We run a chain of business hotels and need a four-door delivery robot that takes room orders from the desk to the guest's door, riding the lifts by itself.
We own the machines and pay for their repairs.

1. Quantity: 1,500 a year, at no more than €6,500 each.
2. Four compartments on two levels, each locked and opened on its own, also locked without power. Each takes a bag 140 mm wide, 320 deep and 230 high. Loading surfaces lie 300 to 750 mm above the floor.
3. Payload: 10 kg on each level.
4. Closed: at most 600 mm wide, 620 long and 1,150 high. With doors open: at most 650 wide, and no door more than 50 mm ahead of the machine.
5. At most 65 kg empty, for two porters on a stair.
6. At least 0.9 m/s. Laden, it climbs 1 in 12 ramps, stands there without power, and crosses 15 mm sills.
7. Nine hours on one charge. Our docks have two contacts, 90 and 110 mm above the floor, giving 54.6 V and 3 A.
8. A door opens within 4 s and pushes a hand with no more than 75 N. A guest who leans on it with 100 N does no damage.
9. It sees people, furniture and stair edges, stops when it touches something ahead at floor level, and has a stop button.
10. A 0.25 l cup that tips over does not reach the drives or the carpet.
11. A house technician changes the battery, a drive wheel or a door drive within 45 minutes with hand tools. Staff can push a dead machine away.
12. The maker has general sheet-metal, machining, plastics and assembly shops, with suppliers for castings, extrusions, rubber, electronics, printing and surface treatment.

**Design reasoning**

**What ramps and sills ask**

I allow 55 kg for the machine, so it weighs 75 kg laden.

- Ramp, 1 in 12: 75 × 9.81 × 0.083 = 61 N, or 2.1 N m at each of two 140 mm wheels.
- Sill: a 75 mm castor needs 0.93 times its load to start up 10 mm, and 1.33 times to start up 15 mm.
- Energy, at an assumed average of 60 W: 60 W × 9 h = 540 Wh. The 48 V, 15 Ah pack has 13 cells of 3.6 V in series, so it holds 46.8 × 15 = 702 Wh.

**Choices that shape the machine**

| Question | Options | Decision |
|---|---|---|
| Doors | Hinged leaf; drawer; leaf on a four-bar linkage | A leaf hinged at its outer edge reaches 203 mm and passes about 99 mm ahead of the bumper. A drawer comes out 320 mm. The linkage stays within 50 mm. |
| Support | Drive wheels and rear castors; drive wheels and four castors | With the mass over the base's middle, wheels 25 mm ahead of it hold 736 N × 0.025 m = 18 N m. A 20 N push at 1 m tips that. Four castors. |
| Drive | Geared motor beside the wheel; hub motor | Only 66 mm is free between battery opening and wheel carrier. Hub motor. |
| Cabin plates | Steel; aluminium | Three 3 mm steel plates add about 9 kg, high up, and use up nearly all of the 10 kg mass margin. Aluminium. |
| Shells | Thermoformed and trimmed; injection moulded | At 1,500 machines, moulds that also form bosses and hooks suit the price better. Moulded. |

**Six wheels that all touch the floor**

The castors stand at the corners, 348 mm apart across and 352 along. Each drive wheel slides on two 12 mm guides, 10 mm down and 15 up. Two ball bushes on each guide, their middles 36 mm apart, keep traction from cocking the carrier.

Two springs of 2.2 mm wire, pressed from 79 to 60 mm, give about 143 N. With the wheel's own weight, each tyre carries about 175 to 180 N. At a friction of 0.6 the pair grips with about 210 N.

If front and rear share evenly, the laden front castors carry (736 − 355) / 2 = 190 N. They need 176 N to start up 10 mm, which the tyres have, and 253 N for 15 mm, which they lack. More preload would help, but the empty machine's castors keep only about 185 N as it is.

Each hub gives 8.5 N m rated and 25.5 peak. Its 3.2 N m brake closes when power goes: 2 × 3.2 / 0.07 = 91 N, against 61 N on the ramp. A release button lifts both brakes even with the drives dead.

**Doors that wrap round the corner**

Two gooseneck arms on one upright shaft carry each leaf, and a follower at top and bottom guides it. Over 110 degrees the leaf lifts off its seal and moves round the cabin's corner. Open, it stands about 18 mm beyond the base's side; on the way it passes about 12 mm ahead of the bumper.

A leaf weighs about half a kilogram, so a cross slope asks under 0.1 N m. A 10 rpm, 1 N m worm motor through 20 and 32 teeth gives about 1.5 N m and 37.5 degrees a second, so a stroke takes 2.9 s.

The gear slips between two linings: 2 × 0.26 × 570 N × 8.55 mm = 2.5 N m. At the 40 mm lever where an arm passes the jamb, that is 62 N. A spring-thrown bolt beside one arm's tail locks the shut leaf.

The module is symmetrical where it meets the cabin, so left doors are right doors turned upside down. One set of tools makes all four, and the hotel stocks one spare.

**Bays that keep a spill**

Each level is one moulded tub, halved by a 5 mm divider. Its floor falls 0.6 degrees toward a 30 mm sill. Full to the sill's top, with the sill's ends sealed by its glue, one compartment holds about 28 × 359 × 160 mm = 1.6 l. Small gaps at the ends of the divider's channel let liquid seep into the other compartment. The divider slides in before the sill is glued, so it needs no headroom to pass over it, and a rib on the sill closes the gap under the divider's front. The loading floors lie 340 and 656 mm above ground.

**Materials and processes**

| Pieces | Material | Process and what it asks |
|---|---|---|
| Base, side and rear shells, chin, door skins | ABS, 3 mm | Moulded. The cabin's upright seams lie 55.6 degrees round its corners, so the shell edges release from the mould. |
| Top cap, bumper bands | PC-ABS | Moulded |
| Bay liners | ABS | Moulded tub, 0.6 degree draft |
| Door carriers | PA6-GF30 | Moulded; pin holes drilled in a jig |
| Bottom plate, deck | S235, 4 and 3 mm | Laser-cut, powder coated |
| Castor brackets | S355, 4 mm | Laser-cut, bent at 8 mm radius |
| Panels, door frames | Galvanised, 2 mm | Laser-cut and bent; no dies |
| Cabin plates | 5052, 3 mm | Laser-cut |
| Cabin posts | 6063 profile | Sawn, tapped |
| Wheel carriers | 6061 | Milled; axle seat and guide bores in one set-up |
| Door arms | S355, 3 mm | Laser-cut, welded to turned hubs |
| Door gears | Sintered steel | Pressed to shape |

Hub wheels, castors, door motors, lock bolts, bearings, battery, computers, screen and sensors are bought.

**Seeing, touching, stopping**

A lidar scans through the waist. One depth camera looks out above the doors, one under the cabin and one to the rear, beside two ultrasonic sensors.

The front band slides on two sprung rods. It trips a switch after 1.5 mm and lands after 6. At 1.2 m/s², the 4.5 mm left stops only √(2 × 1.2 × 0.0045) = 0.1 m/s. It is a contact sensor, not a cushion. So a 10 mm foam strip lies on its face. I estimate that it gives way by 6 mm once the band has landed, which at 0.1 m/s takes up 0.06 s of reaction time.

The stop button makes the controller brake within 0.85 s. Timers cut the drive supply after 1.2 s.

**Cables**

One trunk climbs behind the liners through grommets and branches at each level and at the head. Wheel leads have slack for the 25 mm of suspension travel. Each level has its own door board, so door wiring stays short.

**Assembly and repair**

Castors, guides and wheels go on the bottom plate, then bumper, power board and end panels; the deck closes the base. The cabin is built aside, and its door modules slide in from the sides. It is lowered onto two dowels and held by six M6 bolts from below. Battery and rear base shell come last.

The battery leaves downward on its tray, once the rear base shell is off and the plug is out. A wheel drops out once the rear base shell, its clamp and the bands are off. A door module leaves sideways once rear and side shells are off.

**Check against the brief**

1. Price: not costed; that must be done before release. Shared door and side-shell moulds, laser-cut brackets and bought drives serve it.
2. Compartments: met. At the back each is 160 mm wide beside the divider's channel and 262 high, with about 357 mm behind the sill. Loading heights and powerless locking are met.
3. Payload, 10 kg a level: not shown. Stress and creep of the liner's floor and supports must be worked out, then tested.
4. Size: met, 530 × 569 × 1,040 mm; about 566 wide with doors open, and 12 mm ahead.
5. Mass: 55 kg, an estimate to be weighed. The larger base and its ballast must stay within the 10 kg left.
6. Speed: met, 136 rpm gives 1.0 m/s. Ramp and holding: met by calculation. Sill of 15 mm: missed from rest; crossing with a run-up is to be tested, also after a stop astride the sill. The controller starts the run-up only when the way beyond is clear, or the slow approach under 9 would take it away. To the buyer: may it always back off first? If not, larger castors and drive wheels are needed, by amounts to be worked out. From rest the drive wheels, too, would need a friction of 0.79. Riding lifts: not shown. The screen computer has a lift radio; the buyer must name the lift controls that it has to work with.
7. Running time: open until the assumed 60 W is measured. At that draw a new pack lasts 702 / 60 = 11.7 h, and falls short of 9 h after losing 23 %; a 12 Ah pack would fall short after losing 4 %. Its 39 cells, 21.7 × 70 mm and 5 Ah each, take 130 × 152 × 70 mm of the 140 × 200 × 78 mm case and weigh about 2.7 of the pack's 4.2 kg. Dock contact heights: met, 90 and 110 mm. Its 54.6 V suits 13 cells charged to 4.2 V.
8. Opening time: met, 2.9 s. Pinch force: 62 N by calculation; lining friction varies, so to be tested. Leaning: one arm alone would reach about 300 N/mm² in S355, and more at the leaf's edge. Both arms and the followers share it; how they do so with the load at the edge must be calculated, then tested.
9. Sensing: partly missed. A wedge before the doors, an estimated 0.28 m deep at 610 mm height, stays unseen. One more depth camera must cover it, from a place to be worked out. Touch stop: missed above about 0.1 m/s. The controller slows to that before anything seen close ahead. The foam on the band softens what steps in late, but 10 mm can't be enough at 1 m/s, where a stop takes 1² / (2 × 1.2) = 0.42 m. A deeper bumper or a lower speed near people must be settled before release, and tested. Stair edges: the floor camera sees the floor from about 0.2 m ahead of the bumper; whether it finds an edge in time is to be tested. Stop button: met.
10. Spill: to be tested. Standing level, one compartment keeps the whole 0.25 l. Nose down on a 1 in 12 ramp, a 6 mm sill would keep only about 0.03 l, and braking at 1.2 m/s² on the level about 0.02 l. Both together tilt the liquid by about 0.22 against the floor, so the sill is 30 mm high and keeps 30 / 2 × 136 × 151 mm = 0.31 l; whether that also holds what slops is to be tested. From the sill's top to the ceiling at the back are 235 mm, so a 230 mm bag passes over it.
11. Repair times: to be tested. Battery and wheels leave downward, so the machine must be raised by about 0.1 m; a stand for that is still to be designed. Pushing a dead machine: met by the brake release while the pack gives 30 V or more. Once the pack has cut itself off, the release needs another source, and a wall socket for the hand charger may be far away. So each machine comes with a 36 V, 2 Ah reserve pack and its charger, to be kept at the desk. It plugs into the charging socket and gives up to 1 A; the two brakes take 2 × 0.25 × 24 / 36 = 0.33 A. The main switch beside the socket must be off meanwhile, or the computers and the screen take another (15 + 8 + 4) / 36 = 0.75 A.
12. Shops: partly open. Most pieces suit the maker's shops and suppliers; the sintered gears and coil springs need further suppliers, still to be found.

One more trade-off: I estimate that a push of about 20 N at the screen lifts the empty machine's front castors. The castors can stand no further out in this base. A guest's 100 N there, or high on an upper door, would topple it (540 N × 0.156 m = 84 N m with the rear castors turned inward), so the base must grow toward 600 × 620 mm, with castors further out and ballast low down, by amounts to be worked out.

The model that follows doesn't have the larger base with its ballast or the added camera yet. I won't release it until both are in.

design.py (build123d, millimetres) builds the pieces and their assembly, and ends with product, the parts list, where each made piece names the folder of its shop programs. Its other words: bodies: what moves as one, the first standing still; joins: how the copies of a body hold; joints: a tree, each at 0 in the pose drawn; stops: copies that meet at the end of a range; loops: pins that close a linkage; couples: gears, screws, belts and cables; rolls: how it runs on the floor; springs: their two ends; order: each copy with the way it comes from, and how far; show: about six seconds of the product at work; along: threaded on before the wire is fixed; carries: the load of its use; yearly: how many are made in a year; spec: the ratings, loads, sizes and flows of such a product; drives: what moves each axis; tools: tool points with their payload; harnesses: wires and cables with their ends, holds and runs, cut to length. Part 1 of 4:

FILE: design.py
"""Four-door hotel delivery robot: two sprung hub wheels, four castors, two bays behind four plug doors."""
import math
from functools import cache

from build123d import *


# ---- Outer form. A plan is (half width, half length, radius of the sides, radius of front and rear, corner radius).
CABIN = (224, 238, 1000, 800, 90)
BASE = (265, 275, 800, 1300, 100)
WALL, SEAM = 3, 2
PITCH = 316  # from one door seam to the next
FLOOR_Z = 316.5  # lowest door seam, and the middle of the cabin's floor plate
SHELF_Z, ROOF_Z = FLOOR_Z + PITCH, FLOOR_Z + 2 * PITCH
LEVELS = (FLOOR_Z + PITCH / 2, SHELF_Z + PITCH / 2)
CROWN = 50  # radius and height of cap and chin
JAMB = 55.6  # degrees round the corner at which doors and rear shell meet the side shells
POD = [((128, 108, 700, 700, 66), -84, 74.5, 9), ((141, 124, 700, 700, 78), -75, 59.5, 4.5), ((166, 152, 700, 700, 100), -57, 45, 1)]  # plan, y, z over the roof, tilt
GLASS_T, GLASS_SUNK, GLASS_RIM = 1.4, 1, 2
PANE_W, PANE_Z, PANE_Y, PANE_LAP, PANE_LEDGE = 44, 11, -211, 3, 1.5  # sensor window: width, sill over the roof, upper end, width and depth of its ledge
SKIRT_Z, BAND_H, BAND_TUCK = 30, 22, 5
SHELL_Z, CREASE_Z, CREASE_IN, NECK_Z, NECK_IN = SKIRT_Z + BAND_H + SEAM, 186, 2.5, 296, -1
SHOULDER = [((250, 261, 850, 1150, 96), 212), ((235, 247, 930, 950, 92), 250)]  # plan, z
DISH_Z, DISH_FLAT, DISH_R, DISH_END, DISH_SWEEP, DISH_BLEND = 212, 60, 700, -5, 40, 10  # the rim stays under the scan as far back as the lidar and beyond
HATCH, HATCH_Z, HATCH_GAP, HATCH_NOTCH = (112, 70, 9), 129, 0.8, (30, 7, 3)
SPLIT_Y = 26  # seam between the base shells
LAP_L, LAP_TOP, LAP_PLAY = 5, 180, 0.2  # the front shell's lip runs in between a rebate and the ribs of the rear shell

# ---- Holes, sheets and moulded features
CLEAR = {3: 3.4, 4: 4.5, 5: 5.5, 6: 6.6}
PITCHES = {3: 0.5, 4: 0.7, 5: 0.8, 6: 1}
SHEET = 2  # galvanised brackets
CLINCH = {3: (4.2, 6.3, 1.5), 4: (5.4, 7.9, 2), 5: (6.4, 8.7, 2), 6: (8.7, 11, 4)}  # self-clinching nuts: hole, body, height
STANDOFF_D, PILLAR_D, STANDOFF_H, PANEL_HOLE = 4.2, 7.1, 8, 16.2
GROMMET_HOLE, GROMMET_BORE = 30, 24
TIE_SLOT, TIE_BRIDGE, TIE_MOUNT = (3.5, 6), 9, (19, 4.5)
BOSS_D, PILOT_D, WELL_D, WELL_WALL, WELL_FLOOR = 9, 3.4, 10, 2.2, 3
BOARD_T, BOARD_CORNER, LEAD_IN = 1.6, 3, 0.5

# ---- Chassis
PLATE_Z, PLATE_T, DECK_Z, DECK_T, DECK_IN = 34, 4, 193, 3, 25
PLATE_TOP, DECK_TOP = PLATE_Z + PLATE_T, DECK_Z + DECK_T
PLATE_SPINE, PLATE_WINGS, PLATE_EARS, WHEEL_WAY = (224, 500), (336, 228), 490, 140  # an ear stands before and behind each wheel
CASTOR_X, CASTOR_Y = 174, 176
CASTOR_D, CASTOR_W, CASTOR_H, CASTOR_TRAIL, CASTOR_PLATE, CASTOR_HOLES = 75, 22, 100, 20, 60, 48
CRANK_X, CRANK_W, CRANK_BOLTS = (75, 110, 208), 68, [(87, -20), (87, 20)]  # castor bracket: heel, leg, tip
CRANK_R = 8  # inner radius of its bends, for S355
POST_AF, POST_L, POST_X, POST_TAP = 13, DECK_Z - CASTOR_H - PLATE_T, 133, 15
WAIST_POST, DOWEL_D, DOWEL_L = (150, -20), 6, 7
WAIST_X, WAIST_Y, WAIST_T, WAIST_FLANGE = 162, (56, 146), 3, 27  # inner face of the waist bracket
WAIST_BOLTS, ACCESS_D = [(146, y) for y in (71, 101, 131)], 14  # the driver comes up through the bottom plate
PANEL_Y, PANEL_FLANGE, PANEL_SCREW = 247, 23, (25, 233)  # outer face of service panel and rear panel
SERVICE_W, REAR_W, SERVICE_X, MAGNET_X, MAGNET, HATCH_FEET = 84, 210, 14, 34, (6, 3), 27
NOSE_SCREWS, TAIL_SCREWS = [(25, -205), (114, -24)], [(88, 80), (88, 122)]
STAY_X, STAY_Y, STAY_SCREWS = (204, 236, 255), 58, [(212, 72), (228, 72)]  # wing stay: its flanges' edges and its outer edge
STAY_Z, STAY_RIM, STAY_EYE, STAY_PLAY = (PLATE_TOP + DECK_Z) / 2, 3, (6, 5, 1), 0.3
WING_RIBS, WING_RIB_T, WING_RIB_L, TONGUE_L = (-54, 0, 54), 1.2, 120, 8  # each rib of a wing has a tongue that slides into an eye of the stay
WING_FINGER_X, WING_FINGER_Z = (219, 224.3), 276  # a finger holds the top of each wing behind the front shell
TRUNK, DECK_WAYS = (-80, 196), [(80, 196), (0, 32)]  # cable ways
DECK_WINDOWS, DECK_WINDOW = [(-112, -112), (112, -112)], (56, 76, 12)
VENT, VENT_Z, VENT_PITCH, VENTS = (4, 22, 1.9), 222, 10, 15

# ---- Drive and suspension
WHEEL_X, WHEEL_Y, WHEEL_D, WHEEL_W, DRUM_D, STATOR_D = 200, -25, 140, 46, 116, 100
AXLE_D, AXLE_AF, AXLE_BORE, AXLE_END, AXLE_PLAY = 15, 12, 7.5, 137, 0.4  # the flats end in a shoulder on each side of the carrier
GUIDE_X, GUIDE_Y, GUIDE_D, GUIDE_L = 155, 45, 12, DECK_Z - PLATE_TOP
GUIDE_SEAT, GUIDE_SPIGOT, GUIDE_EDGE, GUIDE_TAP, GUIDE_GROOVE = 10, (9.97, 2.5), 0.3, 17, (10, 1.25)  # the groove takes a clip DIN 6799 size 10
GUIDE_FLOAT = 10.2  # each wheel's rear guide floats in its holes, and is tightened once the carrier has lined it up
GUIDE_WASHER, SPRING_SEAT, CLIP_Z = (17, 6.4, 3), (37, 13, 3), DECK_Z - 4
GUIDE_BUSH, BUSH_GROOVES = (21, GUIDE_D + 0.04, 30), (20, 1.3, 23)  # linear ball bush LM12UU, two on each guide
BUSH_SPACER, BUSH_WASHER, POCKET_D = (20, 16, 6), (24, 13, 2.5), 24.6  # the washer under the spring shuts the bushes in
CARRIER_L, CARRIER_W, CARRIER_LOW, CARRIER_TOP, CARRIER_NOTCH = 120, 30, -16, 58, 50
BORE_FLOOR = CARRIER_LOW + 3
POCKET_Z = BORE_FLOOR + 2 * GUIDE_BUSH[2] + BUSH_SPACER[2] + 0.5
CLAMP, CLAMP_T, CLAMP_GAP, CLAMP_HOLES = (30, 46), 8, 0.6, (14, 30)
DROOP, BUMP, SLEEVE_D, SLEEVE_BORE = 10, 15, 18, 11.7
SPRING_Z, SPRING_TOP = WHEEL_D / 2 + POCKET_Z + BUSH_WASHER[2], CLIP_Z - SPRING_SEAT[2]
SLEEVE_L, RING_L = SPRING_TOP - SPRING_Z - BUMP, WHEEL_D / 2 + CARRIER_LOW - DROOP - PLATE_TOP
WHEEL_SPRING = dict(wire=2.2, outer=24, active_coils=6, free_length=79, fitted_length=SPRING_TOP - SPRING_Z)

# ---- Bumper
ROD_X, ROD_Y, ROD_Z, ROD_D, ROD_HEAD, ROD_TAIL, BUMPER_TRAVEL = 58, -257, 45, 7.9, 14, (3, 10), 6
BLOCK, BLOCK_Y, BLOCK_HOLES = (30, 28, 16), -211, 20
ROD_GROOVE = BLOCK_Y + BLOCK[1] / 2 - ROD_Y
BUMPER_SPRING = dict(wire=0.8, outer=10.6, active_coils=7, free_length=36, fitted_length=BLOCK_Y - BLOCK[1] / 2 - ROD_Y - ROD_HEAD / 2)
ROD_L, ROD_EYE, CLIP_GROOVE = ROD_GROOVE + 3, 6.3, (6, 0.75)  # the groove takes a clip DIN 6799 size 6
ROD_SLEEVE, ROD_WASHER = (6, 3.2, 14), (9, 3.2, 0.8)  # the band swings on a sleeve in each rod, so a corner pushes one rod alone
SLEEVE_TOP = ROD_Z + POST_AF / 2 + 0.2
BAND_PROUD, BUMPER_TRIP = 7, 1.5  # the front band trips its switches, and lands on the bottom plate's nose, before a wall meets the shell
BEAM_Y = ROD_Y + ROD_L + ROD_TAIL[1] + BUMPER_TRIP
BAND_END, BAND_LIP, BAND_APRON, BAND_WEB, BAND_SCREW = 2, 3, 228, 15, (100, 240)
WELL_R, BAND_FLOAT, BAND_SWING = CASTOR_D / 2 + CASTOR_TRAIL + 3.5, 2.8, 1  # room for a castor to swivel, and for the band to swing
BAND_STAY, BAND_SPACER, BAND_WASHER = (238, 105), (8, 4.3, PLATE_Z - SKIRT_Z), (20, 4.3, 1)  # each band's ends slide on washers under the plate's ears
SWITCH_HOLES = [(-9.5, 12), (9.5, 12)]
FOAM = (10, 440, 20)  # thickness, width and height of the strip on the front band's face

# ---- Battery, sensors and base electronics
BATTERY, BATTERY_Y, BATTERY_SOCKET = (140, 200, 78), 55, (45, 50)
BATTERY_PLAY, BATTERY_PAD, STRAP_H = 0.8, (100, 25, 3), BATTERY[2] + 2  # the strap squeezes the pad by a third
BATTERY_WAY, TRAY_W, TRAY_LIP, TRAY_SCREW, STRAP_W, STRAP_STUD = (148, 222, 4), 190, 30, (85, 80), 30, 82
BRIDGE_X, BRIDGE_Y, BRIDGE_L, BRIDGE_Z, BRIDGE_SCREW = 93, 75, 120, 118, (105, 45)
POWER_BOARD, POWER_HOLES = (170, 120), [(x, y) for x in (-80, 0, 80) for y in (-55, 55)]
LIDAR_Y, LIDAR_Z, LIDAR_BODY, LIDAR_D, LIDAR_H, LIDAR_HOLES = -62, 175, (64, 64, 33), 66, 86, 44
LIDAR_PORT, LIDAR_COLLAR, SEAT_X, SEAT_SCREW = 7, 6, 37, (49, 20)  # the collar keeps spills out of the base
COMPUTER, COMPUTER_Y, COMPUTER_FEET = (130, 100, 40), 130, (144, 80)
CHARGER, CHARGER_Z, CHARGER_Y, CHARGER_BOSS, CHARGER_WALL, BARB = (130, 46, 6), 100, 276, 30, 2.5, (0.4, 3)
STRIP_L, STRIP_W, STRIP_T, STRIP_PITCH, STRIP_TAB = 110, 12, 0.8, 20, (6.3, 16)  # the tabs take 6.3 x 0.8 receptacles, DIN 46244
CAMERA, CAMERA_HOLES, CAMERA_WAY, SENSOR_Z, SONAR_X, SONAR_D, SONAR_L, SONAR_HOLES = (34, 12, 20), 24, (15, 9, 2), 158, 80, 16, 23, 28

# ---- Cabin frame and bays
DECKING, DECKING_IN = 3, 4
HALF = (PITCH - DECKING) / 2  # from a level's middle to its plates
PROFILE, PROFILE_X, PROFILE_YS, PROFILE_LIP = 20, 187, (-10, 135), 1.6  # 20 x 20 profile, slot 6
ANGLE, ANGLE_W, ANGLE_HOLE = (25, 3), 18, 14
RAIL, RAIL_L, RAIL_Y, RAIL_SCREW, RAIL_PILOT = (20, 2), 330, -67, 120, 3.3
BAY, BAY_BACK, BAY_DRAFT = (340.8, 2 * (HALF - RAIL[0]), 24), 175, 0.6  # outside of the liner where it lies on its rail
FOOT_D, FOOT_Y = 16, -166  # behind the fascia, between the followers
LINER_SEATS = [(RAIL_SCREW, RAIL_Y), (-RAIL_SCREW, RAIL_Y), (0, FOOT_Y)]
# The seal is a dust lip and soft stop; the seam between the leaves stays open. It stands 7 proud and the leaves bow it to 6; it is drawn straight and shorter
MOUTH_GAP, SEAL_T, SEAL_L, SEAL_PRESS = 6, 1.2, 14, 0.6
DIVIDER_T, TRACK, TRACK_L = 5, (9, 12, 1.8), 355  # a divider slides into two channels before the sill is glued in front of it
SILL_T, SILL_H, SILL_Y = 5, 30, -189.5  # it runs from wall to wall, just inside the liner's mouth
FASCIA, FASCIA_Y, FASCIA_T, FASCIA_NOTCH = (395, 293), -181, 2.5, (10, 11, 2)  # a flange of the liner shuts off the door drives; its corners clear the buffers
KERB, KERB_EDGE = (344, 8, 4), 1  # on each plate; arms and followers pass in the 6 mm slot between it and the fascia
SPINE_W, SPINE_FLANGE, SPINE_SCREWS = 240, (-56, 25), [(-40, 190), (105, 190)]
LINER_SCREW, BACK_SCREW = (108, 95), (106, 62)  # the liner's screws pass over the sill
SPINE_FACE, PILLAR_TOP = BAY_BACK + SHEET, BAY_BACK + STANDOFF_H
LIGHT, LIGHT_Z, LIGHT_HOLES = (100, 8, 3), 112, 122
DOOR_BOARD, DOOR_HOLES = (104, 80), [(x, y) for x in (-47, 47) for y in (-35, 35)]
SIDE_HOOK, HOOK_R, HOOK_PIN, HOOK_SLIDE = (184, -179), 9, (4, 8), 6.5  # a side shell slides forward onto two pins, and is screwed to the slot of the rear post
HOOK_PLAY, HOOK_PROUD, HOOK_RAMP, LUG_T, SIDE_RIB = 1, 4.5, (4, 1.2), 2.2, 212  # each hook stays clear of its plate, and leads in by a ramp
FORK_Y, FORK_TIP, FORK_PLAY = (20, 100), 211, 0.15  # a flared fork on the shelf's edge sets the shell's height, so that it is free to grow at both ends
TAB_Y, TAB_Z, TAB_R, TAB_WASHER = PROFILE_YS[1] + PROFILE / 2, 270, 9, (10, 5.3, 1)
CHIN_SCREWS, CAP_SCREWS = [(95, -105), (40, 140)], [(155, 198), (32, 215)]
CAP_HOOK, CAP_SLIDE, KEYHOLE = (90, -205), 10, 8.6  # two screw heads under the brow slide back into keyholes of the roof

# ---- Door module, drawn for a right-hand leaf about its level's middle
SHAFT_AT, LEAF_PIN, LINK_AT, LINK_PIN = (192, -150), (149, -199), (140, -120), (35, -195)
ARM_BENDS, SWING = [(157, -130), (142, -139)], 110
SHAFT_D, SHAFT_FLAT, FLAT_WAY = 8, 3.2, 180 - SWING / 2
BEARING = (8, 12, 2.5, 13.2, 0.6)  # MF128: bore, outside, width, flange, flange thickness
BEARING_SEAT = BEARING[1] - 0.01
LINK_BUSH = (6, 8, 4, 12)  # bore, outside, length, flange
ARM_Z, ARM_T, ARM_W, LINK_W, EYE_D, EAR_T, EAR_R = 148, 3, 14, 12, 16, 4, 7
PIN_PLAY = 0.3
EAR_Z = ARM_Z - 1 - PIN_PLAY - EAR_T
PIN_GROOVE = (4, 0.75)  # takes a clip DIN 6799 size 4
PIVOT_HOLE, PIVOT_SPIGOT, PIVOT_COLLAR = 4, (4.06, SHEET), (12, HALF - SHEET - ARM_Z - ARM_T)
PIVOT_GRIP = PIVOT_COLLAR[1] + LINK_BUSH[2] + PIN_PLAY
BUFFER, BUFFER_Z, BUFFER_PAST = (10, 7.8, 5), ARM_Z - 0.5, 9.5  # the open arms' stop on the side shell, and how far it lies from the jamb
HUB_D, HUB_L, HUB_SPIGOT, HUB_FLAT, HUB_NOSE, HUB_STEP, END_PLAY = 16, 10, 12, 5, 9.4, 0.5, 0.3
BEARING_Z, SHAFT_RELIEF = HALF - SHEET - BEARING[4], 10.5
HUB_END = BEARING_Z - END_PLAY - ARM_Z
MODULE, GEAR_TEETH, PINION_TEETH, GEAR_W, GEAR_Z, BACKLASH = 0.8, 32, 20, 7, 113, 0.2
MOTOR_AT, MOTOR_Z = (SHAFT_AT[0], SHAFT_AT[1] + MODULE * (GEAR_TEETH + PINION_TEETH) / 2), GEAR_Z - 8
MOTOR_HOLES, MOTOR_SHAFT, MOTOR_FLAT, MOTOR_END, MOTOR_PORT = [(x, y) for x in (-9, 9) for y in (-8, 25)], 6, 2.5, 72, -23.5
PINION_L, PINION_HUB, PINION_SCREW_Z, PINION_BORE = 12, 11, 9.4, (MOTOR_SHAFT + 0.06, MOTOR_FLAT + 0.03)
# A bolt locks the shut leaf; the clutch only limits a pinch. The gear slips between two linings at 2.5 N m: 26 N at the leaf's edge, 62 N where an arm passes the jamb.
# The pressure plate is keyed to the hub, so springs and nuts never rub. Three disc springs in series press with 570 N, and lose a tenth over 0.35 mm of wear.
CLUTCH_D, CLUTCH_AF, CLUTCH_FLANGE, CLUTCH_THREAD, CLUTCH_L, CLUTCH_PIN = 12, 10.5, (22, 2), 11.5, 25, 22.2
LINING, CLUTCH_PLATE, CLUTCH_NUT = (22, 12.2, 1), (25.6, 2), (15, 2.5)
GEAR_BORE, DISC, DISCS, DISC_FITTED, CROSS_PIN = CLUTCH_D + 0.1, (25, 12.2, 0.7), 3, 1.03, (2.5, 12)  # a disc spring is 1.6 high when free
CLUTCH_Z, DISC_Z = GEAR_Z - LINING[2], GEAR_Z + GEAR_W + LINING[2] + CLUTCH_PLATE[1]
WEB_X, WEB_Y, WEB_END, FRAME_NOTCH, FRAME_EDGE, FRAME_SCREWS = 173, (-160, -30), 142, -93, 214.5, [(208, -86), (208, -42)]
FRAME_PIN, FRAME_PINS = (4, 16), [(203, -123), (196, -38)]  # they place each end of a module on its plate, in holes from the jig of its bearing and pivot
FINGER_X, FINGER_TIP, LOBE_R, MOTOR_SHELF = (179.5, 209), 12, 12.5, 206.5
FOOT_SCREWS, FOOT_SLOT, LEG_END = [(-80, 133), (-43, 133)], (4.5, 6.5, 2), 124  # the foot closes by the end play to go in, and is then set on its plate
LOCK, LOCK_Y, LOCK_Z, LOCK_HOLES = (38, 20, 16), -118, -121, [(0, -14), (0, 14)]
BOLT_X, BOLT_D, BOLT_STROKE, BOLT_PLAY, TAIL_L = WEB_X + SHEET + LOCK[2] / 2, 6, 10, 0.3, 36  # the bolt stands beside the arm's tail and reaches into the foot
LOCK_SPRING = dict(wire=0.4, outer=7.4, fitted_length=17)  # it throws the bolt, upward too, with five times its weight
FLAG_Z, FLAG_R, FLAG_T, FLAG_HUB = 18, 14, 1.6, (12.2, 8)
CROSS_PINS = (-FLAG_Z, FLAG_Z, CLUTCH_Z + CLUTCH_PIN)
CARRIER_IN, CARRIER_T, CARRIER_X, CARRIER_H = 14, 2.2, (4, 178), 308
SKIN_SCREWS, SKIN_BOSS_D = [(x, z) for x in (22, 120) for z in (-112, 0, 112)], 6

# ---- Head
STOP_AT = (-118, 140)
BUTTONS = [(88, 140), (124, 140)]  # power and wheel release
LCD = (211, 127, 7)  # 9 inch panel behind the glass, which is taped to a ledge 12 wide or more all round
TABLET, TABLET_Y, TABLET_FEET = (150, 100, 24), 10, (162, 80)  # screen computer
SPEAKER, SPEAKER_AT, SPEAKER_HOLES, GRILLE = (40, 40, 30), (24, 142), 50, (2.5, 30, 1.2)
AERIAL, AERIAL_AT, MEMBRANE = (50, 14, 0.4), (40, 108), (86, 42, 0.3)
EYE_Y, EYE_Z, EYE_W, EYE_RIM, EYE_SCREW = -203.5, 26, 36, 8, (12, -190)  # the front camera stands right behind the window, and sees down to 47 degrees

# ---- Floor camera: its lens stands under the chin, and sees from 45 degrees down to 45 up, so the floor and the room before the doors
CHIN_EYE, CHIN_TILT, CHIN_EYE_SCREW = (-191, 269), 15, (12, -220)
CHIN_PORT, CHIN_PORT_Y, CHIN_WAY = (40, 36, 3), -194, (0, 196)

# ---- Cable tie bridges and mounts: place on the sheet and the way that the bundle runs
PLATE_TIES, SERVICE_TIES = [(100, -55, 90), (100, -100, 90), (0, -132, 0)], [(0, -185, 90), (-55, -110, 0), (-100, -55, 90)]
DECK_TIES = [(19, 195, 90), (-22, 195, 90), (77, 146, 90), (118, 152, 90)]
SPINE_TIES = [(TRUNK[0], -70, 90), (TRUNK[0], 70, 90), (-106, 0, 0), (106, 0, 0)]
ROOF_TIES = [(0, -116, 90), (TRUNK[0], 120, 90), (0, 100, 0), (62, 84, 0), (138, -12, 90)]
FLOOR_TIES = [(0, y, 90) for y in (-90, 10, 110)]
FRAME_TIE, BRIDGE_TIE, PANEL_TIE = (-72, 0, 0), (-5, 64, 90), (0, 75, 90)

UP = (Align.CENTER, Align.CENTER, Align.MIN)
DOWN = (Align.CENTER, Align.CENTER, Align.MAX)
SIDES = (1, -1)


# ======== Sketches and features that many pieces share

def pair(*spots):
    """Each spot and its twin across the centre line."""
    return [(s * x, y) for x, y in spots for s in SIDES]


def four(x, y, at=(0, 0)):
    return [(at[0] + s * x, at[1] + e * y) for e in (-1, 1) for s in SIDES]


def grid(size, at=(0, 0)):
    return four(size[0] / 2, size[1] / 2, at)


def shifted(spots, at):
    return [(at[0] + x, at[1] + y) for x, y in spots]


def level(z):
    return Plane.XY.offset(z)


def across(y):
    """The upright plane at y, with x and z as its axes; it faces the front."""
    return Plane.XZ.offset(-y)


def along(x):
    """The upright plane at x, with y and z as its axes; it faces right."""
    return Plane.YZ.offset(x)


def slope(degrees):
    return math.tan(math.radians(degrees))


def corner(plan):
    """Centre of a plan's rear right corner radius."""
    a, b, side, end, r = plan
    start, span = Vector(a - side, 0), Vector(side - a, b - end)
    run = ((side - r) ** 2 - (end - r) ** 2 + span.length ** 2) / (2 * span.length)
    return start + span.normalized() * run + Vector(-span.Y, span.X).normalized() * math.sqrt((side - r) ** 2 - run ** 2)


def half_length(plan, x, inset=0):
    """How far a plan reaches to the front or rear at x."""
    _, b, _, end, r = plan
    c = corner(plan)
    if abs(x) <= c.X * (end - inset) / (end - r):
        return b - end + math.sqrt((end - inset) ** 2 - x * x)
    return c.Y + math.sqrt((r - inset) ** 2 - (abs(x) - c.X) ** 2)


def outline(plan, inset=0):
    """A plan as eight tangent arcs."""
    a, b, side, end, r = (size - inset for size in plan)
    c = corner(plan)
    p, q = (c + (c - centre).normalized() * r for centre in (Vector(a - side, 0), Vector(0, b - end)))
    with BuildSketch() as sketch:
        with BuildLine():
            for s in SIDES:
                ThreePointArc((s * p.X, -p.Y), (s * a, 0), (s * p.X, p.Y))
                ThreePointArc((-q.X, s * q.Y), (0, s * b), (q.X, s * q.Y))
                for e in SIDES:
                    RadiusArc((s * p.X, e * p.Y), (s * q.X, e * q.Y), -s * e * r)
        make_face()
    return sketch.sketch


def rounded(size, spots=((0, 0),), grow=0):
    with BuildSketch() as sketch:
        with Locations(*spots):
            RectangleRounded(size[0] + 2 * grow, size[1] + 2 * grow, size[2] + grow)
    return sketch.sketch


def polygon(points):
    with BuildSketch() as sketch:
        with BuildLine():
            Polyline(*points, close=True)
        make_face()
    return sketch.sketch


def folded(points, t, radius=None):
    """Section of a strip of thickness t along a centre line; its inner bend radius is t unless given."""
    line, radius = [Vector(*p) for p in points], radius or t
    ways = [(b - a).normalized() for a, b in zip(line, line[1:])]
    lefts = [Vector(-w.Y, w.X) for w in ways]
    mitres = [lefts[0], *((a + b) / (1 + a.dot(b)) for a, b in zip(lefts, lefts[1:])), lefts[-1]]
    faces = {s: [p + m * (s * t / 2) for p, m in zip(line, mitres)] for s in SIDES}
    with BuildSketch() as sketch:
        add(polygon(faces[1] + faces[-1][::-1]))
        for s in SIDES:
            for point, a, b in zip(faces[s][1:], ways, ways[1:]):
                fillet(sketch.vertices().sort_by_distance(point)[0], radius if a.cross(b).Z * s > 0 else radius + t)
    return sketch.sketch


def flatted(d, flat):
    """A shaft's section, with its flat toward +x."""
    with BuildSketch() as sketch:
        Circle(d / 2)
        with Locations((flat + d / 2, 0)):
            Rectangle(d, d, mode=Mode.SUBTRACT)
    return sketch.sketch


def toothed(teeth):
    """Involute spur teeth, 20 degrees, one of them on +x."""
    pitch = MODULE * teeth / 2
    base, tip, root = pitch * math.cos(math.radians(20)), pitch + MODULE, pitch - 1.25 * MODULE
    involute = lambda r: math.tan(math.acos(base / r)) - math.acos(base / r)
    half = lambda r: (math.pi * MODULE - BACKLASH) / (4 * pitch) + involute(pitch) - involute(max(r, base))
    point = lambda r, k, s: Vector(r, 0).rotate(Axis.Z, 360 * k / teeth + s * math.degrees(half(r)))
    with BuildSketch() as sketch:
        with BuildLine():
            for k in range(teeth):
                for s in SIDES:
                    Line(point(root, k, s), point(base, k, s))
                    ThreePointArc(point(base, k, s), point(pitch, k, s), point(tip, k, s))
                Line(point(tip, k, -1), point(tip, k, 1))
                Line(point(root, k, 1), point(root, k + 1, -1))
        make_face()
    return sketch.sketch


def holes(plane, spots, d, depth):
    """Round holes that reach depth to each side of the plane."""
    with Locations(*[plane.location * Pos(*spot) for spot in spots]):
        Cylinder(d / 2, 2 * depth, mode=Mode.SUBTRACT)


def windows(plane, spots, size, depth):
    extrude(plane * rounded(size, spots), depth, both=True, mode=Mode.SUBTRACT)


def tie_bridges(plane, ties, depth):
    """Two slots at each place, for a cable tie."""
    for u, v, way in ties:
        windows(Plane(plane.location * Location((u, v, 0), way + 90)), pair((TIE_BRIDGE / 2, 0)), (*TIE_SLOT, 1), depth)


def cones(places, d, length, draft, mode=Mode.ADD):
    """Drafted bosses or core pins that start with diameter d at each place and run along its z."""
    with Locations(*places):
        Cone(d / 2, d / 2 + length * slope(draft), length, align=UP, mode=mode)


def blind_threads(places, d, depth):
    """Tapped holes that run along -z of each place, drilled four pitches deeper."""
    core, deep = (d - PITCHES[d]) / 2, depth + 4 * PITCHES[d]
    with BuildPart() as hole:
        revolve(Plane.XZ * polygon([(0, 0), (d / 2, 0), (d / 2, -depth), (core, -depth), (core, -deep), (0, -deep - core * slope(31))]), Axis.Z)
    with Locations(*places):
        add(hole.part, mode=Mode.SUBTRACT)


def up(spots, z):
    """Places on a level whose z points up; down, fore, aft and sideways likewise."""
    return [Pos(x, y, z) for x, y in spots]


def down(spots, z):
    return [Location((x, y, z), (180, 0, 0)) for x, y in spots]


def fore(spots, y):
    return [Location((x, y, z), (90, 0, 0)) for x, z in spots]


def aft(spots, y):
    return [Location((x, y, z), (-90, 0, 0)) for x, z in spots]


def sideways(spots, x, way=1):
    return [Location((x, y, z), (0, 90 * way, 0)) for y, z in spots]


# ======== The skin, from which the shells are cut

@cache
def column(inset, height):
    """The cabin's upright body."""
    with BuildPart() as body:
        extrude(level(-height / 2) * outline(CABIN, inset), height)
    return body.part


@cache
def crown(inset, way):
    """The cabin's rounded top (way 1) or bottom (way -1), about the seam beside it."""
    with BuildPart() as body:
        extrude(level(-10 * way) * outline(CABIN, inset), way * (10 + CROWN - inset))
        fillet(body.edges().group_by(Axis.Z)[-1 if way > 0 else 0], CROWN - inset)
    return body.part


def pod_plane(row, sunk=0):
    _, y, z, tilt = POD[row]
    return Plane(Location((0, y, z - sunk), (tilt, 0, 0)))


@cache
def head(inset):
    """The top with the screen's pod growing out of it."""
    with BuildPart() as body:
        add(crown(inset, 1))
        loft([pod_plane(row, inset) * outline(POD[row][0], 0.4 * inset) for row in range(len(POD))])
    return body.part


@cache
def hull(inset):
    """The base: a drafted wall up to the crease, then a hollow shoulder up to the neck."""
    crease = level(CREASE_Z) * outline(BASE, CREASE_IN + inset)
    with BuildPart() as body:
        loft([level(SHELL_Z) * outline(BASE, inset), crease], ruled=True)
        loft([crease, *(level(z) * outline(plan, inset) for plan, z in SHOULDER), level(NECK_Z) * outline(CABIN, NECK_IN + inset)])
    return body.part


@cache
def nose(inset):
    """The base with the lidar's dish and the cabin's cradle scooped out of its top."""
    end = Plane((0, DISH_END + inset, DISH_Z), z_dir=(0, -1, slope(12)))
    with BuildPart() as dish:
        with BuildSketch(across(-300)):
            with Locations((0, DISH_Z + DISH_R)):
                SlotCenterToCenter(2 * DISH_FLAT, 2 * (DISH_R + inset))
        extrude(amount=-2 * DISH_R)
        split(bisect_by=end)
        fillet(dish.faces().filter_by(end).edges(), DISH_SWEEP + inset)
    with BuildPart() as body:
        add(hull(inset))
        add(dish.part, mode=Mode.SUBTRACT)
        fillet(body.edges().sort_by_distance((0, -BASE[1], DISH_Z + DISH_BLEND))[0], DISH_BLEND - inset)
        add(Pos(0, 0, FLOOR_Z) * crown(-SEAM - inset, -1), mode=Mode.SUBTRACT)
    return body.part


def jamb(s, e, past, r):
    """A point at radius r on the upright seam of a cabin corner, moved past millimetres toward the side."""
    c, turn = corner(CABIN), math.radians(JAMB) + past / CABIN[4]
    return s * (c.X + r * math.sin(turn)), e * (c.Y + r * math.cos(turn))


def sector(name):
    """The share of the cabin's plan that a door skin, side shell or rear shell covers."""
    gap, far = SEAM / 2, 400
    return polygon({
        "door": [(gap, jamb(1, -1, 0, 0)[1]), (gap, -far), jamb(1, -1, -gap, far), jamb(1, -1, 0, 0)],
        "side": [jamb(1, -1, 0, 0), jamb(1, -1, gap, far), jamb(1, 1, gap, far), jamb(1, 1, 0, 0)],
        "rear": [jamb(1, 1, 0, 0), jamb(1, 1, 0, far), jamb(-1, 1, 0, far), jamb(-1, 1, 0, 0)]}[name])


@cache
def bay(inset, draft=BAY_DRAFT):
    """The liner's drafted body, run out through the doors. Before the fascia its outside takes the opposite draft."""
    with BuildPart() as body:
        ends = (-CABIN[1] - 50, BAY_BACK - max(inset, 0))
        loft([across(y) * rounded(BAY, grow=bay_half(FASCIA_Y) + WALL - BAY[1] / 2 + (FASCIA_Y - y) * slope(draft) - inset) for y in ends], ruled=True)
    return body.part


def behind_doors(gap):
    """All that lies more than gap behind the door carriers' inner face."""
    return Pos(0, gap, 0) * column(CARRIER_IN, 2 * PITCH)


@cache
def skirt(inset):
    with BuildPart() as body:
        loft([outline(BASE, BAND_TUCK + inset), level(BAND_H) * outline(BASE, inset)], ruled=True)
    return body.part


def cap_ceiling(x, y):
    """Height of the cap's inner face over the roof seam, on its front or rear shoulder."""
    c, (_, b, _, end, r) = corner(CABIN), CABIN
    inset = r - math.hypot(abs(x) - c.X, abs(y) - c.Y) if abs(x) > c.X else end - math.hypot(x, abs(y) + end - b)
    return math.sqrt((CROWN - WALL) ** 2 - (CROWN - inset) ** 2)


def pane_cut(grow):
    """The drafted notch in the cap's brow that the sensor window fills."""
    with BuildPart() as cut:
        extrude(level(PANE_Z - grow) * polygon([(s * (PANE_W / 2 + grow), y) for s, y in ((1, -260), (1, PANE_Y + grow), (-1, PANE_Y + grow), (-1, -260))]), CROWN, taper=-1)
    return cut.part


def pane(grow, sunk):
    """The window's share of the brow, down to the ledge that it is bonded on."""
    with BuildPart() as window:
        add(crown(sunk, 1))
        add(pane_cut(grow), mode=Mode.INTERSECT)
        add(crown(PANE_LEDGE, 1), mode=Mode.SUBTRACT)
    return window.part


# ======== Mouldings

@cache
def make_top_cap():
    bosses, hooks = pair(*CAP_SCREWS), pair(CAP_HOOK)
    with BuildPart() as room:
        add(head(WALL))
        cones(up(bosses, DECKING / 2), BOSS_D - 0.4, CROWN, 0.6, Mode.SUBTRACT)
        cones(up(hooks, DECKING / 2), KEYHOLE + 0.8, CROWN, 0.6, Mode.SUBTRACT)
    with BuildPart() as cap:
        add(head(0))
        split(bisect_by=level(DECKING / 2))
        add(room.part, mode=Mode.SUBTRACT)
        for spot in bosses + hooks:
            cones(up([spot], DECKING / 2), 3.5, cap_ceiling(*spot) - DECKING / 2, -0.5, Mode.SUBTRACT)
        add(pane(0, -1), mode=Mode.SUBTRACT)
        add(pane_cut(-PANE_LAP), mode=Mode.SUBTRACT)
        extrude(pod_plane(0, GLASS_SUNK) * outline(POD[0][0], GLASS_RIM - 0.5), 5, dir=(0, 0, 1), mode=Mode.SUBTRACT)
        extrude(pod_plane(0, WALL + 0.5) * rounded((LCD[0], LCD[1], 1), grow=1), 10, dir=(0, 0, 1), mode=Mode.SUBTRACT)
        holes(level(CROWN), [STOP_AT, *BUTTONS], PANEL_HOLE, 2 * WALL)
        windows(level(CROWN), pair(*[(SPEAKER_AT[0] + 6 * k, SPEAKER_AT[1]) for k in range(-2, 3)]), GRILLE, 2 * WALL)
    return cap.part


@cache
def make_sensor_window():
    return pane(-0.3, 0.2)


@cache
def make_chin():
    wells = pair(*CHIN_SCREWS)
    with BuildPart() as room:
        add(crown(WALL, -1))
        cones(down(wells, -DECKING / 2), WELL_D + 2 * WELL_WALL, CROWN, 1, Mode.SUBTRACT)
    with BuildPart() as chin:
        add(crown(0, -1))
        split(bisect_by=level(-SEAM / 2), keep=Keep.BOTTOM)
        add(room.part, mode=Mode.SUBTRACT)
        cones(down(wells, -DECKING / 2 - WELL_FLOOR), WELL_D, CROWN, 1, Mode.SUBTRACT)
        holes(level(0), wells, CLEAR[4], 10)
        holes(level(-CROWN), pair(WAIST_POST), POST_AF + 5, 10)
        holes(level(-CROWN), [TRUNK, CHIN_WAY], GROMMET_HOLE, 20)
        windows(level(-CROWN), [(0, CHIN_PORT_Y)], CHIN_PORT, 25)
        windows(level(-CROWN), pair((WAIST_X + (WAIST_T - WAIST_FLANGE) / 2, sum(WAIST_Y) / 2)), (WAIST_FLANGE + WAIST_T + 4, WAIST_Y[1] - WAIST_Y[0] + 4, 3), 10)
    return chin.part


def hook_slot():
    """The mouth of a side shell's hook; it opens the way the shell's front edge points."""
    with BuildSketch() as slot:
        with Locations(Location((*SIDE_HOOK, 0), JAMB) * Pos(-HOOK_SLIDE, 0)):
            SlotCenterToCenter(2 * (HOOK_SLIDE + HOOK_PLAY), HOOK_PIN[0] + 0.3)
    return slot.sketch


TABS = [(PROFILE_X, e * TAB_Z) for e in SIDES]


@cache
def make_side_shell(drilled=True):
    height, face, jaw = 2 * PITCH - SEAM, PITCH - DECKING / 2 - HOOK_PLAY, DECKING / 2 + FORK_PLAY
    with BuildPart() as hook:
        with BuildSketch():
            with Locations(SIDE_HOOK):
                Circle(HOOK_R)
                add(polygon([(-HOOK_R, -3), (HOOK_R, -3), (HOOK_R, -HOOK_R), (-HOOK_R, -HOOK_R)]), mode=Mode.SUBTRACT)
                add(polygon([(0, -5.5), (40, -6), (40, HOOK_R + 0.5), (0, HOOK_R)]))
            add(hook_slot(), mode=Mode.SUBTRACT)
        extrude(amount=2 * LUG_T)
        split(bisect_by=Plane((*SIDE_HOOK, LUG_T), z_dir=(slope(0.6), 0, -1)))
        split(bisect_by=Plane((SIDE_HOOK[0] - HOOK_R, 0, HOOK_RAMP[1]), z_dir=(HOOK_RAMP[1], 0, HOOK_RAMP[0])))
    with BuildPart() as tab:
        with BuildSketch() as shape:
            add(polygon([(0, -TAB_R), (40, -2 * TAB_R), (40, 2 * TAB_R), (0, TAB_R)]))
            Circle(TAB_R)
        extrude(amount=2 * LUG_T)
        split(bisect_by=Plane((0, 0, LUG_T), z_dir=(slope(0.6), 0, -1)))
        extrude(Plane.XZ * polygon([(PROFILE / 2, 0), (40, 0), (40, (PROFILE / 2 - 40) * slope(0.6))]), 2 * TAB_R, both=True)
        extrude(shape.sketch, 2 * LUG_T, both=True, mode=Mode.INTERSECT)
    with BuildPart() as inside:
        extrude(Plane.XZ * polygon([(200, -SIDE_RIB - 0.7), (230, -SIDE_RIB - 1.2), (230, 1.2 - SIDE_RIB), (200, 0.7 - SIDE_RIB)]), 150, both=True)
        add(column(WALL + 5, height), mode=Mode.SUBTRACT)
        with Locations((0, 0, -face)):
            add(hook.part)
        with Locations(*aft([(PROFILE_X, -TAB_Z)], TAB_Y)):
            add(tab.part)
        extrude(across(FORK_Y[1]) * polygon([(FORK_TIP, -jaw - 2), (CABIN[0], -jaw - 2.2), (CABIN[0], -jaw), (FORK_TIP + 3, -jaw - 0.1), (FORK_TIP, -jaw - 1.2)]), FORK_Y[1] - FORK_Y[0])
        mirror(about=Plane.XY)
        add(column(WALL - 1, height), mode=Mode.INTERSECT)
    with BuildPart() as shell:
        add(column(0, height))
        add(column(WALL, height), mode=Mode.SUBTRACT)
        extrude(sector("side"), height, both=True, mode=Mode.INTERSECT)
        add(inside.part)
        if drilled:
            holes(across(TAB_Y), TABS, CLEAR[5], 2 * LUG_T)
    return shell.part


def back_screws():
    return [spot for e in SIDES for spot in four(*BACK_SCREW, (0, e * PITCH / 2))]


@cache
def make_rear_shell():
    height, seat = 2 * PITCH - SEAM, PILLAR_TOP
    with BuildPart() as room:
        add(column(WALL, height))
        cones(aft(back_screws(), seat), WELL_D + 2 * WELL_WALL, 70, 1, Mode.SUBTRACT)
    with BuildPart() as shell:
        add(column(0, height))
        extrude(sector("rear"), height, both=True, mode=Mode.INTERSECT)
        add(room.part, mode=Mode.SUBTRACT)
        cones(aft(back_screws(), seat + WELL_FLOOR), WELL_D, 70, 1, Mode.SUBTRACT)
        holes(across(seat), back_screws(), CLEAR[4], 10)
    return shell.part


def pad_y(x):
    """Where a door skin's boss meets the pad of the carrier."""
    return -half_length(CABIN, x, CARRIER_IN - CARRIER_T) - 0.7


@cache
def make_door_skin():
    height = PITCH - SEAM
    with BuildPart() as room:
        add(column(WALL, height))
        for x, z in SKIN_SCREWS:
            cones(fore([(x, z)], pad_y(x)), SKIN_BOSS_D, CARRIER_IN, 1, Mode.SUBTRACT)
    with BuildPart() as skin:
        add(column(0, height))
        extrude(sector("door"), height, both=True, mode=Mode.INTERSECT)
        add(room.part, mode=Mode.SUBTRACT)
        for x, z in SKIN_SCREWS:
            holes(across(pad_y(x)), [(x, z)], 2.3, 8.5)
    return skin.part


def carrier_rim(inset):
    """The drafted outline of the door carrier, run out to both sides of it."""
    with BuildPart() as body:
        size = (CARRIER_X[1] - CARRIER_X[0], CARRIER_H, 6)
        loft([across(y) * rounded(size, [(sum(CARRIER_X) / 2, 0)], grow - inset) for y, grow in ((-160, -0.7), (-240, 0.7))], ruled=True)
    return body.part


EARS = [(pin, e) for pin in (LEAF_PIN, LINK_PIN) for e in SIDES]
EAR_HOLE, PAD_T = LINK_BUSH[0] + 0.1, CARRIER_T + 1.4


def ear(x, y):
    """A drafted ear from the carrier's wall out to a pin."""
    with BuildPart() as body:
        with BuildSketch():
            add(polygon([(x + EAR_R, y), (x - EAR_R, y), *((root, -half_length(CABIN, root, 2 * WALL)) for root in (x - 2 * EAR_R, x, x + 2 * EAR_R))]))
            with Locations((x, y)):
                Circle(EAR_R)
        extrude(amount=EAR_T, both=True)
        for e in SIDES:
            split(bisect_by=Plane((x, y - EAR_R, e * EAR_T / 2), z_dir=(0, -slope(0.55), -e)))
    return body.part


@cache
def make_door_carrier(drilled=True):
    with BuildPart() as room:
        add(carrier_rim(CARRIER_T))
        add(column(CARRIER_IN - CARRIER_T, PITCH), mode=Mode.SUBTRACT)
    with BuildPart() as carrier:
        add(column(WALL + 0.2, PITCH))
        add(column(CARRIER_IN, PITCH), mode=Mode.SUBTRACT)
        add(carrier_rim(0), mode=Mode.INTERSECT)
        for (x, y), e in EARS:
            with Locations((0, 0, e * (EAR_Z + EAR_T / 2))):
                add(ear(x, y))
            if drilled:
                holes(level(e * EAR_Z), [(x, y)], EAR_HOLE, 2 * EAR_T)
        add(room.part, mode=Mode.SUBTRACT)
        for x, z in SKIN_SCREWS:
            with Locations(*aft([(x, z)], pad_y(x))):
                Cylinder(BOSS_D / 2, PAD_T, align=UP)
            holes(across(pad_y(x)), [(x, z)], 3.2, 2 * PAD_T)
    return carrier.part


def bay_half(y):
    """Half the liner's inside height at y."""
    return BAY[1] / 2 - WALL + (RAIL_Y - RAIL[0] / 2 - y) * slope(BAY_DRAFT)


@cache
def make_bay_liner():
    with BuildPart() as tub:
        add(bay(0))
        split(bisect_by=-across(FASCIA_Y + FASCIA_T))
    with BuildPart() as liner:
        add(bay(0, -BAY_DRAFT))
        split(bisect_by=across(FASCIA_Y))
        add(behind_doors(MOUTH_GAP), mode=Mode.INTERSECT)
        with BuildSketch(across(FASCIA_Y)):
            Rectangle(*FASCIA)
            add(rounded(FASCIA_NOTCH, grid(FASCIA)), mode=Mode.SUBTRACT)
        extrude(amount=-FASCIA_T)
        add(tub.part)
        add(bay(WALL), mode=Mode.SUBTRACT)
        holes(across(BAY_BACK), four(*LINER_SCREW), CLEAR[4], 2 * WALL)
        windows(across(BAY_BACK), [(0, LIGHT_Z)], [size + 0.6 for size in LIGHT], WALL)
    return liner.part


@cache
def make_divider():
    front, step, back = MOUTH_GAP + CARRIER_IN - CABIN[1], SILL_Y + SILL_T / 2 + 0.5, BAY_BACK - WALL - 0.5
    sill, foot = SILL_H + 0.6, TRACK[2]
    with BuildPart() as divider:
        with BuildSketch() as shape:
            add(polygon([*((y, rise - bay_half(y)) for y, rise in ((front, sill), (step, sill), (step, foot), (back, foot))), *((y, bay_half(y) - foot - 0.4) for y in (back, front))]))
            corners = shape.vertices().group_by(Axis.X)
            fillet(corners[0] + corners[-1], 6)
        extrude(amount=DIVIDER_T)
    return divider.part


def hatch_cut(grow):
    with BuildPart() as cut:
        extrude(across(-PANEL_Y - 10) * rounded(HATCH, [(0, HATCH_Z)], grow), 80)
    return cut.part


@cache
def make_front_base_shell():
    bosses = [(up(pair((x, y)), DECK_TOP), DISH_Z + DISH_R - math.sqrt(DISH_R ** 2 - max(x - DISH_FLAT, 0) ** 2) - DECK_TOP) for x, y in NOSE_SCREWS]
    with BuildPart() as room:
        add(nose(WALL))
        for places, height in bosses:
            cones(places, BOSS_D, height, 1, Mode.SUBTRACT)
    with BuildPart() as shell:
        add(nose(0))
        add(room.part, mode=Mode.SUBTRACT)
        split(bisect_by=base_seam(-0.3))
        add(lap((WALL + LAP_PLAY) / 2, WALL))
        add(hatch_cut(HATCH_GAP), mode=Mode.SUBTRACT)
        for places, height in bosses:
            cones(places, PILOT_D, height - WALL + 0.4, -0.6, Mode.SUBTRACT)
        collar = up([(0, LIDAR_Y)], DISH_Z - WALL / 2)
        cones(collar, LIDAR_D + 8, LIDAR_COLLAR + WALL / 2, -1)
        cones(collar, LIDAR_D + 3, 2 * LIDAR_COLLAR, 1, Mode.SUBTRACT)
        holes(level(DISH_Z - WALL), [(0, LIDAR_Y)], LIDAR_D + 3, WALL / 2)
        cones(up(pair(WAIST_POST), DISH_Z), POST_AF + 4, 40, 1, Mode.SUBTRACT)
    return shell.part


def base_seam(past):
    """The plane between the base shells; it leans for the front one's draft."""
    return Plane((0, SPLIT_Y + past, NECK_Z), z_dir=(0, -1, -slope(1)))


def lap(outer, inner, grow=0):
    """The strip of the base's upright wall behind the seam, between two depths under its face."""
    with BuildPart() as strip:
        add(hull(outer))
        add(hull(inner), mode=Mode.SUBTRACT)
        for plane in (-level(LAP_TOP + grow), base_seam(LAP_L + grow), -base_seam(-0.3)):
            split(bisect_by=plane)
    return strip.part


def tapered_rib(points):
    """A level rib of the rear base shell, drafted on both faces."""
    with BuildPart() as rib:
        extrude(polygon(points), WALL, both=True)
        for e in SIDES:
            split(bisect_by=Plane((0, min(y for _, y in points), e * WING_RIB_T / 2), z_dir=(0, slope(0.55), -e)))
    return rib.part


def wing_rib():
    """The stay's rim stands in the notch beside its tongue."""
    back, flank, root = STAY_X[2] + STAY_PLAY, STAY_X[2] - STAY_RIM - STAY_PLAY, STAY_Y + SHEET + 1
    edge, tip = flank - STAY_EYE[0] + 2 * STAY_PLAY, root - TONGUE_L
    return tapered_rib([(BASE[0], SPLIT_Y), (back + 2, SPLIT_Y), (back, tip), (back, root), (flank, root), (flank, tip + 3), (flank - 1.5, tip), (edge + 1.5, tip), (edge, tip + 3),
                        (edge - WING_RIB_L * slope(0.6), tip + WING_RIB_L), (BASE[0], tip + WING_RIB_L)])


def wing_finger():
    """It reaches forward inside the front shell, and runs out into the wall behind."""
    (inner, outer), tip = WING_FINGER_X, SPLIT_Y - TONGUE_L
    with BuildPart() as finger:
        add(tapered_rib([(inner, tip), (outer - 2, tip), (outer, tip + 4), (outer, SPLIT_Y + 1), (BASE[0], SPLIT_Y + 1), (BASE[0], tip + WING_RIB_L), (inner - WING_RIB_L * slope(0.6), tip + WING_RIB_L)]))
        add(Pos(0, 0, -WING_FINGER_Z) * hull(WALL - 1), mode=Mode.INTERSECT)
        mirror(about=Plane.YZ)
    return finger.part


@cache
def make_rear_base_shell():
    wells = pair(*TAIL_SCREWS)
    with BuildPart() as room:
        add(hull(WALL))
        cones(aft(wells, PANEL_Y), WELL_D + 2 * WELL_WALL, 40, 1, Mode.SUBTRACT)
        with Locations(*[Location((0, 0, STAY_Z + z), (0, turn, 0)) for z in WING_RIBS for turn in (0, 180)]):
            add(wing_rib(), mode=Mode.SUBTRACT)
    with BuildPart() as shell:
        add(hull(0))
        add(room.part, mode=Mode.SUBTRACT)
        split(bisect_by=base_seam(0.3), keep=Keep.BOTTOM)
        add(lap((WALL - LAP_PLAY) / 2, WALL + 2 * LAP_PLAY, 1), mode=Mode.SUBTRACT)
        add(Pos(0, 0, WING_FINGER_Z) * wing_finger())
        cones(aft(wells, PANEL_Y + WELL_FLOOR), WELL_D, 40, 1, Mode.SUBTRACT)
        holes(across(PANEL_Y), wells, CLEAR[4], 10)
        holes(across(BASE[1]), pair((SONAR_X, SENSOR_Z)), SONAR_D + 1, 15)
        windows(across(BASE[1]), [(0, CHARGER_Z)], [size + 1 for size in CHARGER], 15)
        windows(across(BASE[1]), [(0, SENSOR_Z)], (CAMERA[0] + 2, CAMERA[1] + 2, 5), 15)
        windows(across(BASE[1]), [(VENT_PITCH * (k - VENTS // 2), VENT_Z) for k in range(VENTS)], VENT, 50)
    return shell.part


@cache
def make_hatch():
    spots = pair((MAGNET_X, HATCH_Z))
    feet = spots + four(MAGNET_X, HATCH_FEET, (0, HATCH_Z))
    with BuildPart() as hatch:
        add(hull(0))
        add(hatch_cut(0), mode=Mode.INTERSECT)
        add(hull(WALL), mode=Mode.SUBTRACT)
        windows(across(-BASE[1]), [(0, HATCH_Z - HATCH[1] / 2)], HATCH_NOTCH, 10)  # for a fingernail
        reach = half_length(BASE, MAGNET_X, WALL) - PANEL_Y
        cones(fore(feet, -PANEL_Y), MAGNET[0] + 3.6, reach, 0.6)
        cones(fore(feet, -PANEL_Y), MAGNET[0] - 0.8, reach - 1, -0.6, Mode.SUBTRACT)
        holes(across(-PANEL_Y), spots, MAGNET[0] + 0.15, MAGNET[1])
    return hatch.part

def band_seam():
    return Plane((0, -BAND_END, 0), z_dir=(0, -1, -slope(1)))


@cache
def make_bumper_band():
    """A wall on a floor that runs across the nose and right round each castor, which makes the corners stiff."""
    shift, bosses = BAND_PROUD + BAND_FLOAT, pair((ROD_X, ROD_Y + BAND_PROUD))
    stay, well, ring = (BAND_STAY[0], shift / 2 - BAND_STAY[1]), (CASTOR_X, BAND_PROUD / 2 - CASTOR_Y), WELL_R + BAND_WEB
    with BuildSketch() as opening:
        add(outline(BASE, BAND_TUCK + WALL + BAND_LIP))
        for size, spots in (((2 * BASE[0], 60, 1), [(0, -BAND_APRON - 30)]), ((4 * ring, 4 * ring + BAND_PROUD, ring), pair((well[0] + ring, well[1] - ring))),
                            ((40, 28, 6), pair((stay[0] + 9.5, stay[1])))):
            add(rounded(size, spots), mode=Mode.SUBTRACT)
        add(rounded((16, 16, 5), pair((PANEL_SCREW[0], -PANEL_SCREW[1]))))
        with Locations(*pair(well)):
            SlotCenterToCenter(BAND_PROUD, 2 * WELL_R, rotation=90)
    with BuildPart() as room:
        add(skirt(WALL))
        split(bisect_by=level(WALL))
        extrude(opening.sketch, WALL)
    with BuildPart() as band:
        add(skirt(0))
        add(room.part, mode=Mode.SUBTRACT)
        split(bisect_by=band_seam())
        top = SLEEVE_TOP - ROD_SLEEVE[2] - SKIRT_Z
        cones(down(bosses, top), BOSS_D - 0.6, top - 1, 1)
        holes(level(top), bosses, 2.3, top)
        windows(level(0), pair(stay), (BAND_SPACER[0] + 2 * BAND_FLOAT, BAND_SPACER[0] + shift + 1, 3), WALL)
        holes(level(0), pair((BAND_SCREW[0], -BAND_SCREW[1])), CLEAR[4], WALL)
    return band.part


def charger_body(inset):
    with BuildPart() as body:
        extrude(rounded(CHARGER, grow=-inset), CHARGER_Y - PANEL_Y - inset, taper=1)
    return body.part


@cache
def make_charging_block():
    height, wall = CHARGER_Y - PANEL_Y, CHARGER_WALL
    with BuildPart() as block:
        add(charger_body(0))
        fillet(block.edges().group_by(Axis.Z)[-1], 1.5)
        add(charger_body(wall), mode=Mode.SUBTRACT)
        cones(up(pair((CHARGER_BOSS, 0)), 0), BOSS_D - 0.6, height - 1, 0.6)
        cones(up(pair((CHARGER_BOSS, 0)), 0), PILOT_D, height - wall, -0.5, Mode.SUBTRACT)
        with Locations(*up(grid((STRIP_L - STRIP_T, STRIP_PITCH)), height)):
            Box(STRIP_T + 0.2, STRIP_TAB[0] + 0.1, 3 * wall, mode=Mode.SUBTRACT)
        with Locations(*up(grid((STRIP_L - 2 * STRIP_T, STRIP_PITCH)), height)):
            Box(2 * STRIP_T, STRIP_TAB[0] + 0.1, 2 * STRIP_T, mode=Mode.SUBTRACT)  # room for the strips' bends
    return block.part


@cache
def make_flag(drilled=True):
    with BuildPart() as flag:
        with BuildSketch():
            Circle(FLAG_R)
            add(polygon([(0, 0), *(Vector(2 * FLAG_R, 0).rotate(Axis.Z, SWING / 2 + turn) for turn in (-5, 25))]), mode=Mode.INTERSECT)
        extrude(amount=FLAG_T / 2, both=True)
        cones([Pos(), Rot(180, 0, 0)], FLAG_HUB[0], FLAG_HUB[1] / 2, -1)
        extrude(flatted(SHAFT_D + 0.15, SHAFT_FLAT + 0.1), FLAG_HUB[1], both=True, mode=Mode.SUBTRACT)
        if drilled:
            holes(along(0), [(0, 0)], CROSS_PIN[0], FLAG_HUB[0])
    return flag.part


# ======== Sheet metal

CASTORS, GUIDES = four(CASTOR_X, CASTOR_Y), four(GUIDE_X, GUIDE_Y, (0, WHEEL_Y))
GUIDE_HOLES = [(GUIDES[:2], GUIDE_SEAT), (GUIDES[2:], GUIDE_FLOAT)]
PANEL_SPOTS = four(*PANEL_SCREW) + pair(*STAY_SCREWS)
CRANK_SPOTS = [(s * x, e * CASTOR_Y + y) for e in (-1, 1) for s in SIDES for x, y in CRANK_BOLTS]
BLOCK_SPOTS = [(s * ROD_X + e * BLOCK_HOLES / 2, BLOCK_Y) for s in SIDES for e in SIDES]
BEAM_SPOTS = [spot for s in SIDES for spot in shifted(SWITCH_HOLES, (s * ROD_X, BEAM_Y))]


@cache
def make_bottom_plate():
    with BuildSketch() as stop:  # the nose on which the bumper lands
        with Locations((0, BUMPER_TRAVEL - BAND_PROUD)):
            add(outline(BASE, WALL + BAND_TUCK * (1 - (PLATE_Z - SKIRT_Z) / BAND_H)))
        Rectangle(*PLATE_SPINE, align=(Align.CENTER, Align.MAX), mode=Mode.INTERSECT)
    with BuildPart() as plate:
        with BuildSketch() as shape:
            Rectangle(*PLATE_SPINE)
            Rectangle(PLATE_EARS, PLATE_WINGS[1])
            with Locations(*pair((PLATE_WINGS[0] / 2 + WHEEL_WAY / 2, WHEEL_Y))):
                Rectangle(WHEEL_WAY, WHEEL_WAY, mode=Mode.SUBTRACT)
            add(stop.sketch)
            fillet(shape.vertices(), 4)
        extrude(amount=PLATE_T)
        for size in (BATTERY_WAY, (2 * STRAP_STUD + 18, STRAP_W + 4, 2)):
            windows(level(0), [(0, BATTERY_Y)], size, PLATE_T)
        windows(level(0), four(ROD_X, ROD_Y + BAND_PROUD / 2), (14, BAND_PROUD + BOSS_D + 2, 2), PLATE_T)  # for the bands' bosses
        for spots, d in ((four(*TRAY_SCREW, (0, BATTERY_Y)) + BLOCK_SPOTS + pair(BAND_SCREW) + four(*BAND_STAY), 4), (BEAM_SPOTS, 3), (CRANK_SPOTS, CLEAR[6]),
                         (PANEL_SPOTS + four(*BRIDGE_SCREW, (0, BRIDGE_Y)), CLEAR[4]), *GUIDE_HOLES,
                         (pair(*NOSE_SCREWS, *WAIST_BOLTS[:2]) + four(*SEAT_SCREW, (0, LIDAR_Y))[:2], ACCESS_D)):
            holes(level(0), spots, d, PLATE_T)
        tie_bridges(level(0), PLATE_TIES + SERVICE_TIES, PLATE_T)
    return plate.part


@cache
def make_deck():
    with BuildPart() as deck:
        extrude(outline(BASE, DECK_IN), DECK_T)
        windows(level(0), [(0, LIDAR_Y)], (LIDAR_BODY[0] + 6, LIDAR_BODY[1] + 6, 6), DECK_T)
        windows(level(0), DECK_WINDOWS, DECK_WINDOW, DECK_T)
        for spots, d in (*GUIDE_HOLES, (four(POST_X, CASTOR_Y) + pair(WAIST_POST, *WAIST_BOLTS), CLEAR[6]), ([TRUNK, *DECK_WAYS], GROMMET_HOLE),
                         (four(*SEAT_SCREW, (0, LIDAR_Y)), CLINCH[4][0]), (PANEL_SPOTS + pair(*NOSE_SCREWS), CLEAR[4]), (grid(COMPUTER_FEET, (0, COMPUTER_Y)), 3)):
            holes(level(0), spots, d, DECK_T)
        tie_bridges(level(0), DECK_TIES, DECK_T)
    return deck.part


@cache
def make_castor_bracket():
    heel, leg, tip = CRANK_X
    low, high = PLATE_T / 2, CASTOR_H - PLATE_TOP + PLATE_T / 2
    with BuildPart() as bracket:
        extrude(Plane.XZ * folded([(heel, low), (leg, low), (leg, high), (tip, high)], PLATE_T, CRANK_R), CRANK_W / 2, both=True)
        ends = bracket.edges().filter_by(Axis.Z).group_by(Axis.X)
        fillet(ends[0] + ends[-1], 6)
        holes(level(low), CRANK_BOLTS, CLINCH[6][0], PLATE_T)
        holes(level(high), [(POST_X, 0)], CLEAR[6], PLATE_T)
        holes(level(high), grid((CASTOR_HOLES, CASTOR_HOLES), (CASTOR_X, 0)), CLINCH[6][0], PLATE_T)
    return bracket.part


@cache
def make_axle_clamp():
    with BuildPart() as clamp:
        extrude(rounded((*CLAMP, 4)), CLAMP_T)
        holes(level(0), grid(CLAMP_HOLES), CLEAR[5], CLAMP_T)
    return clamp.part
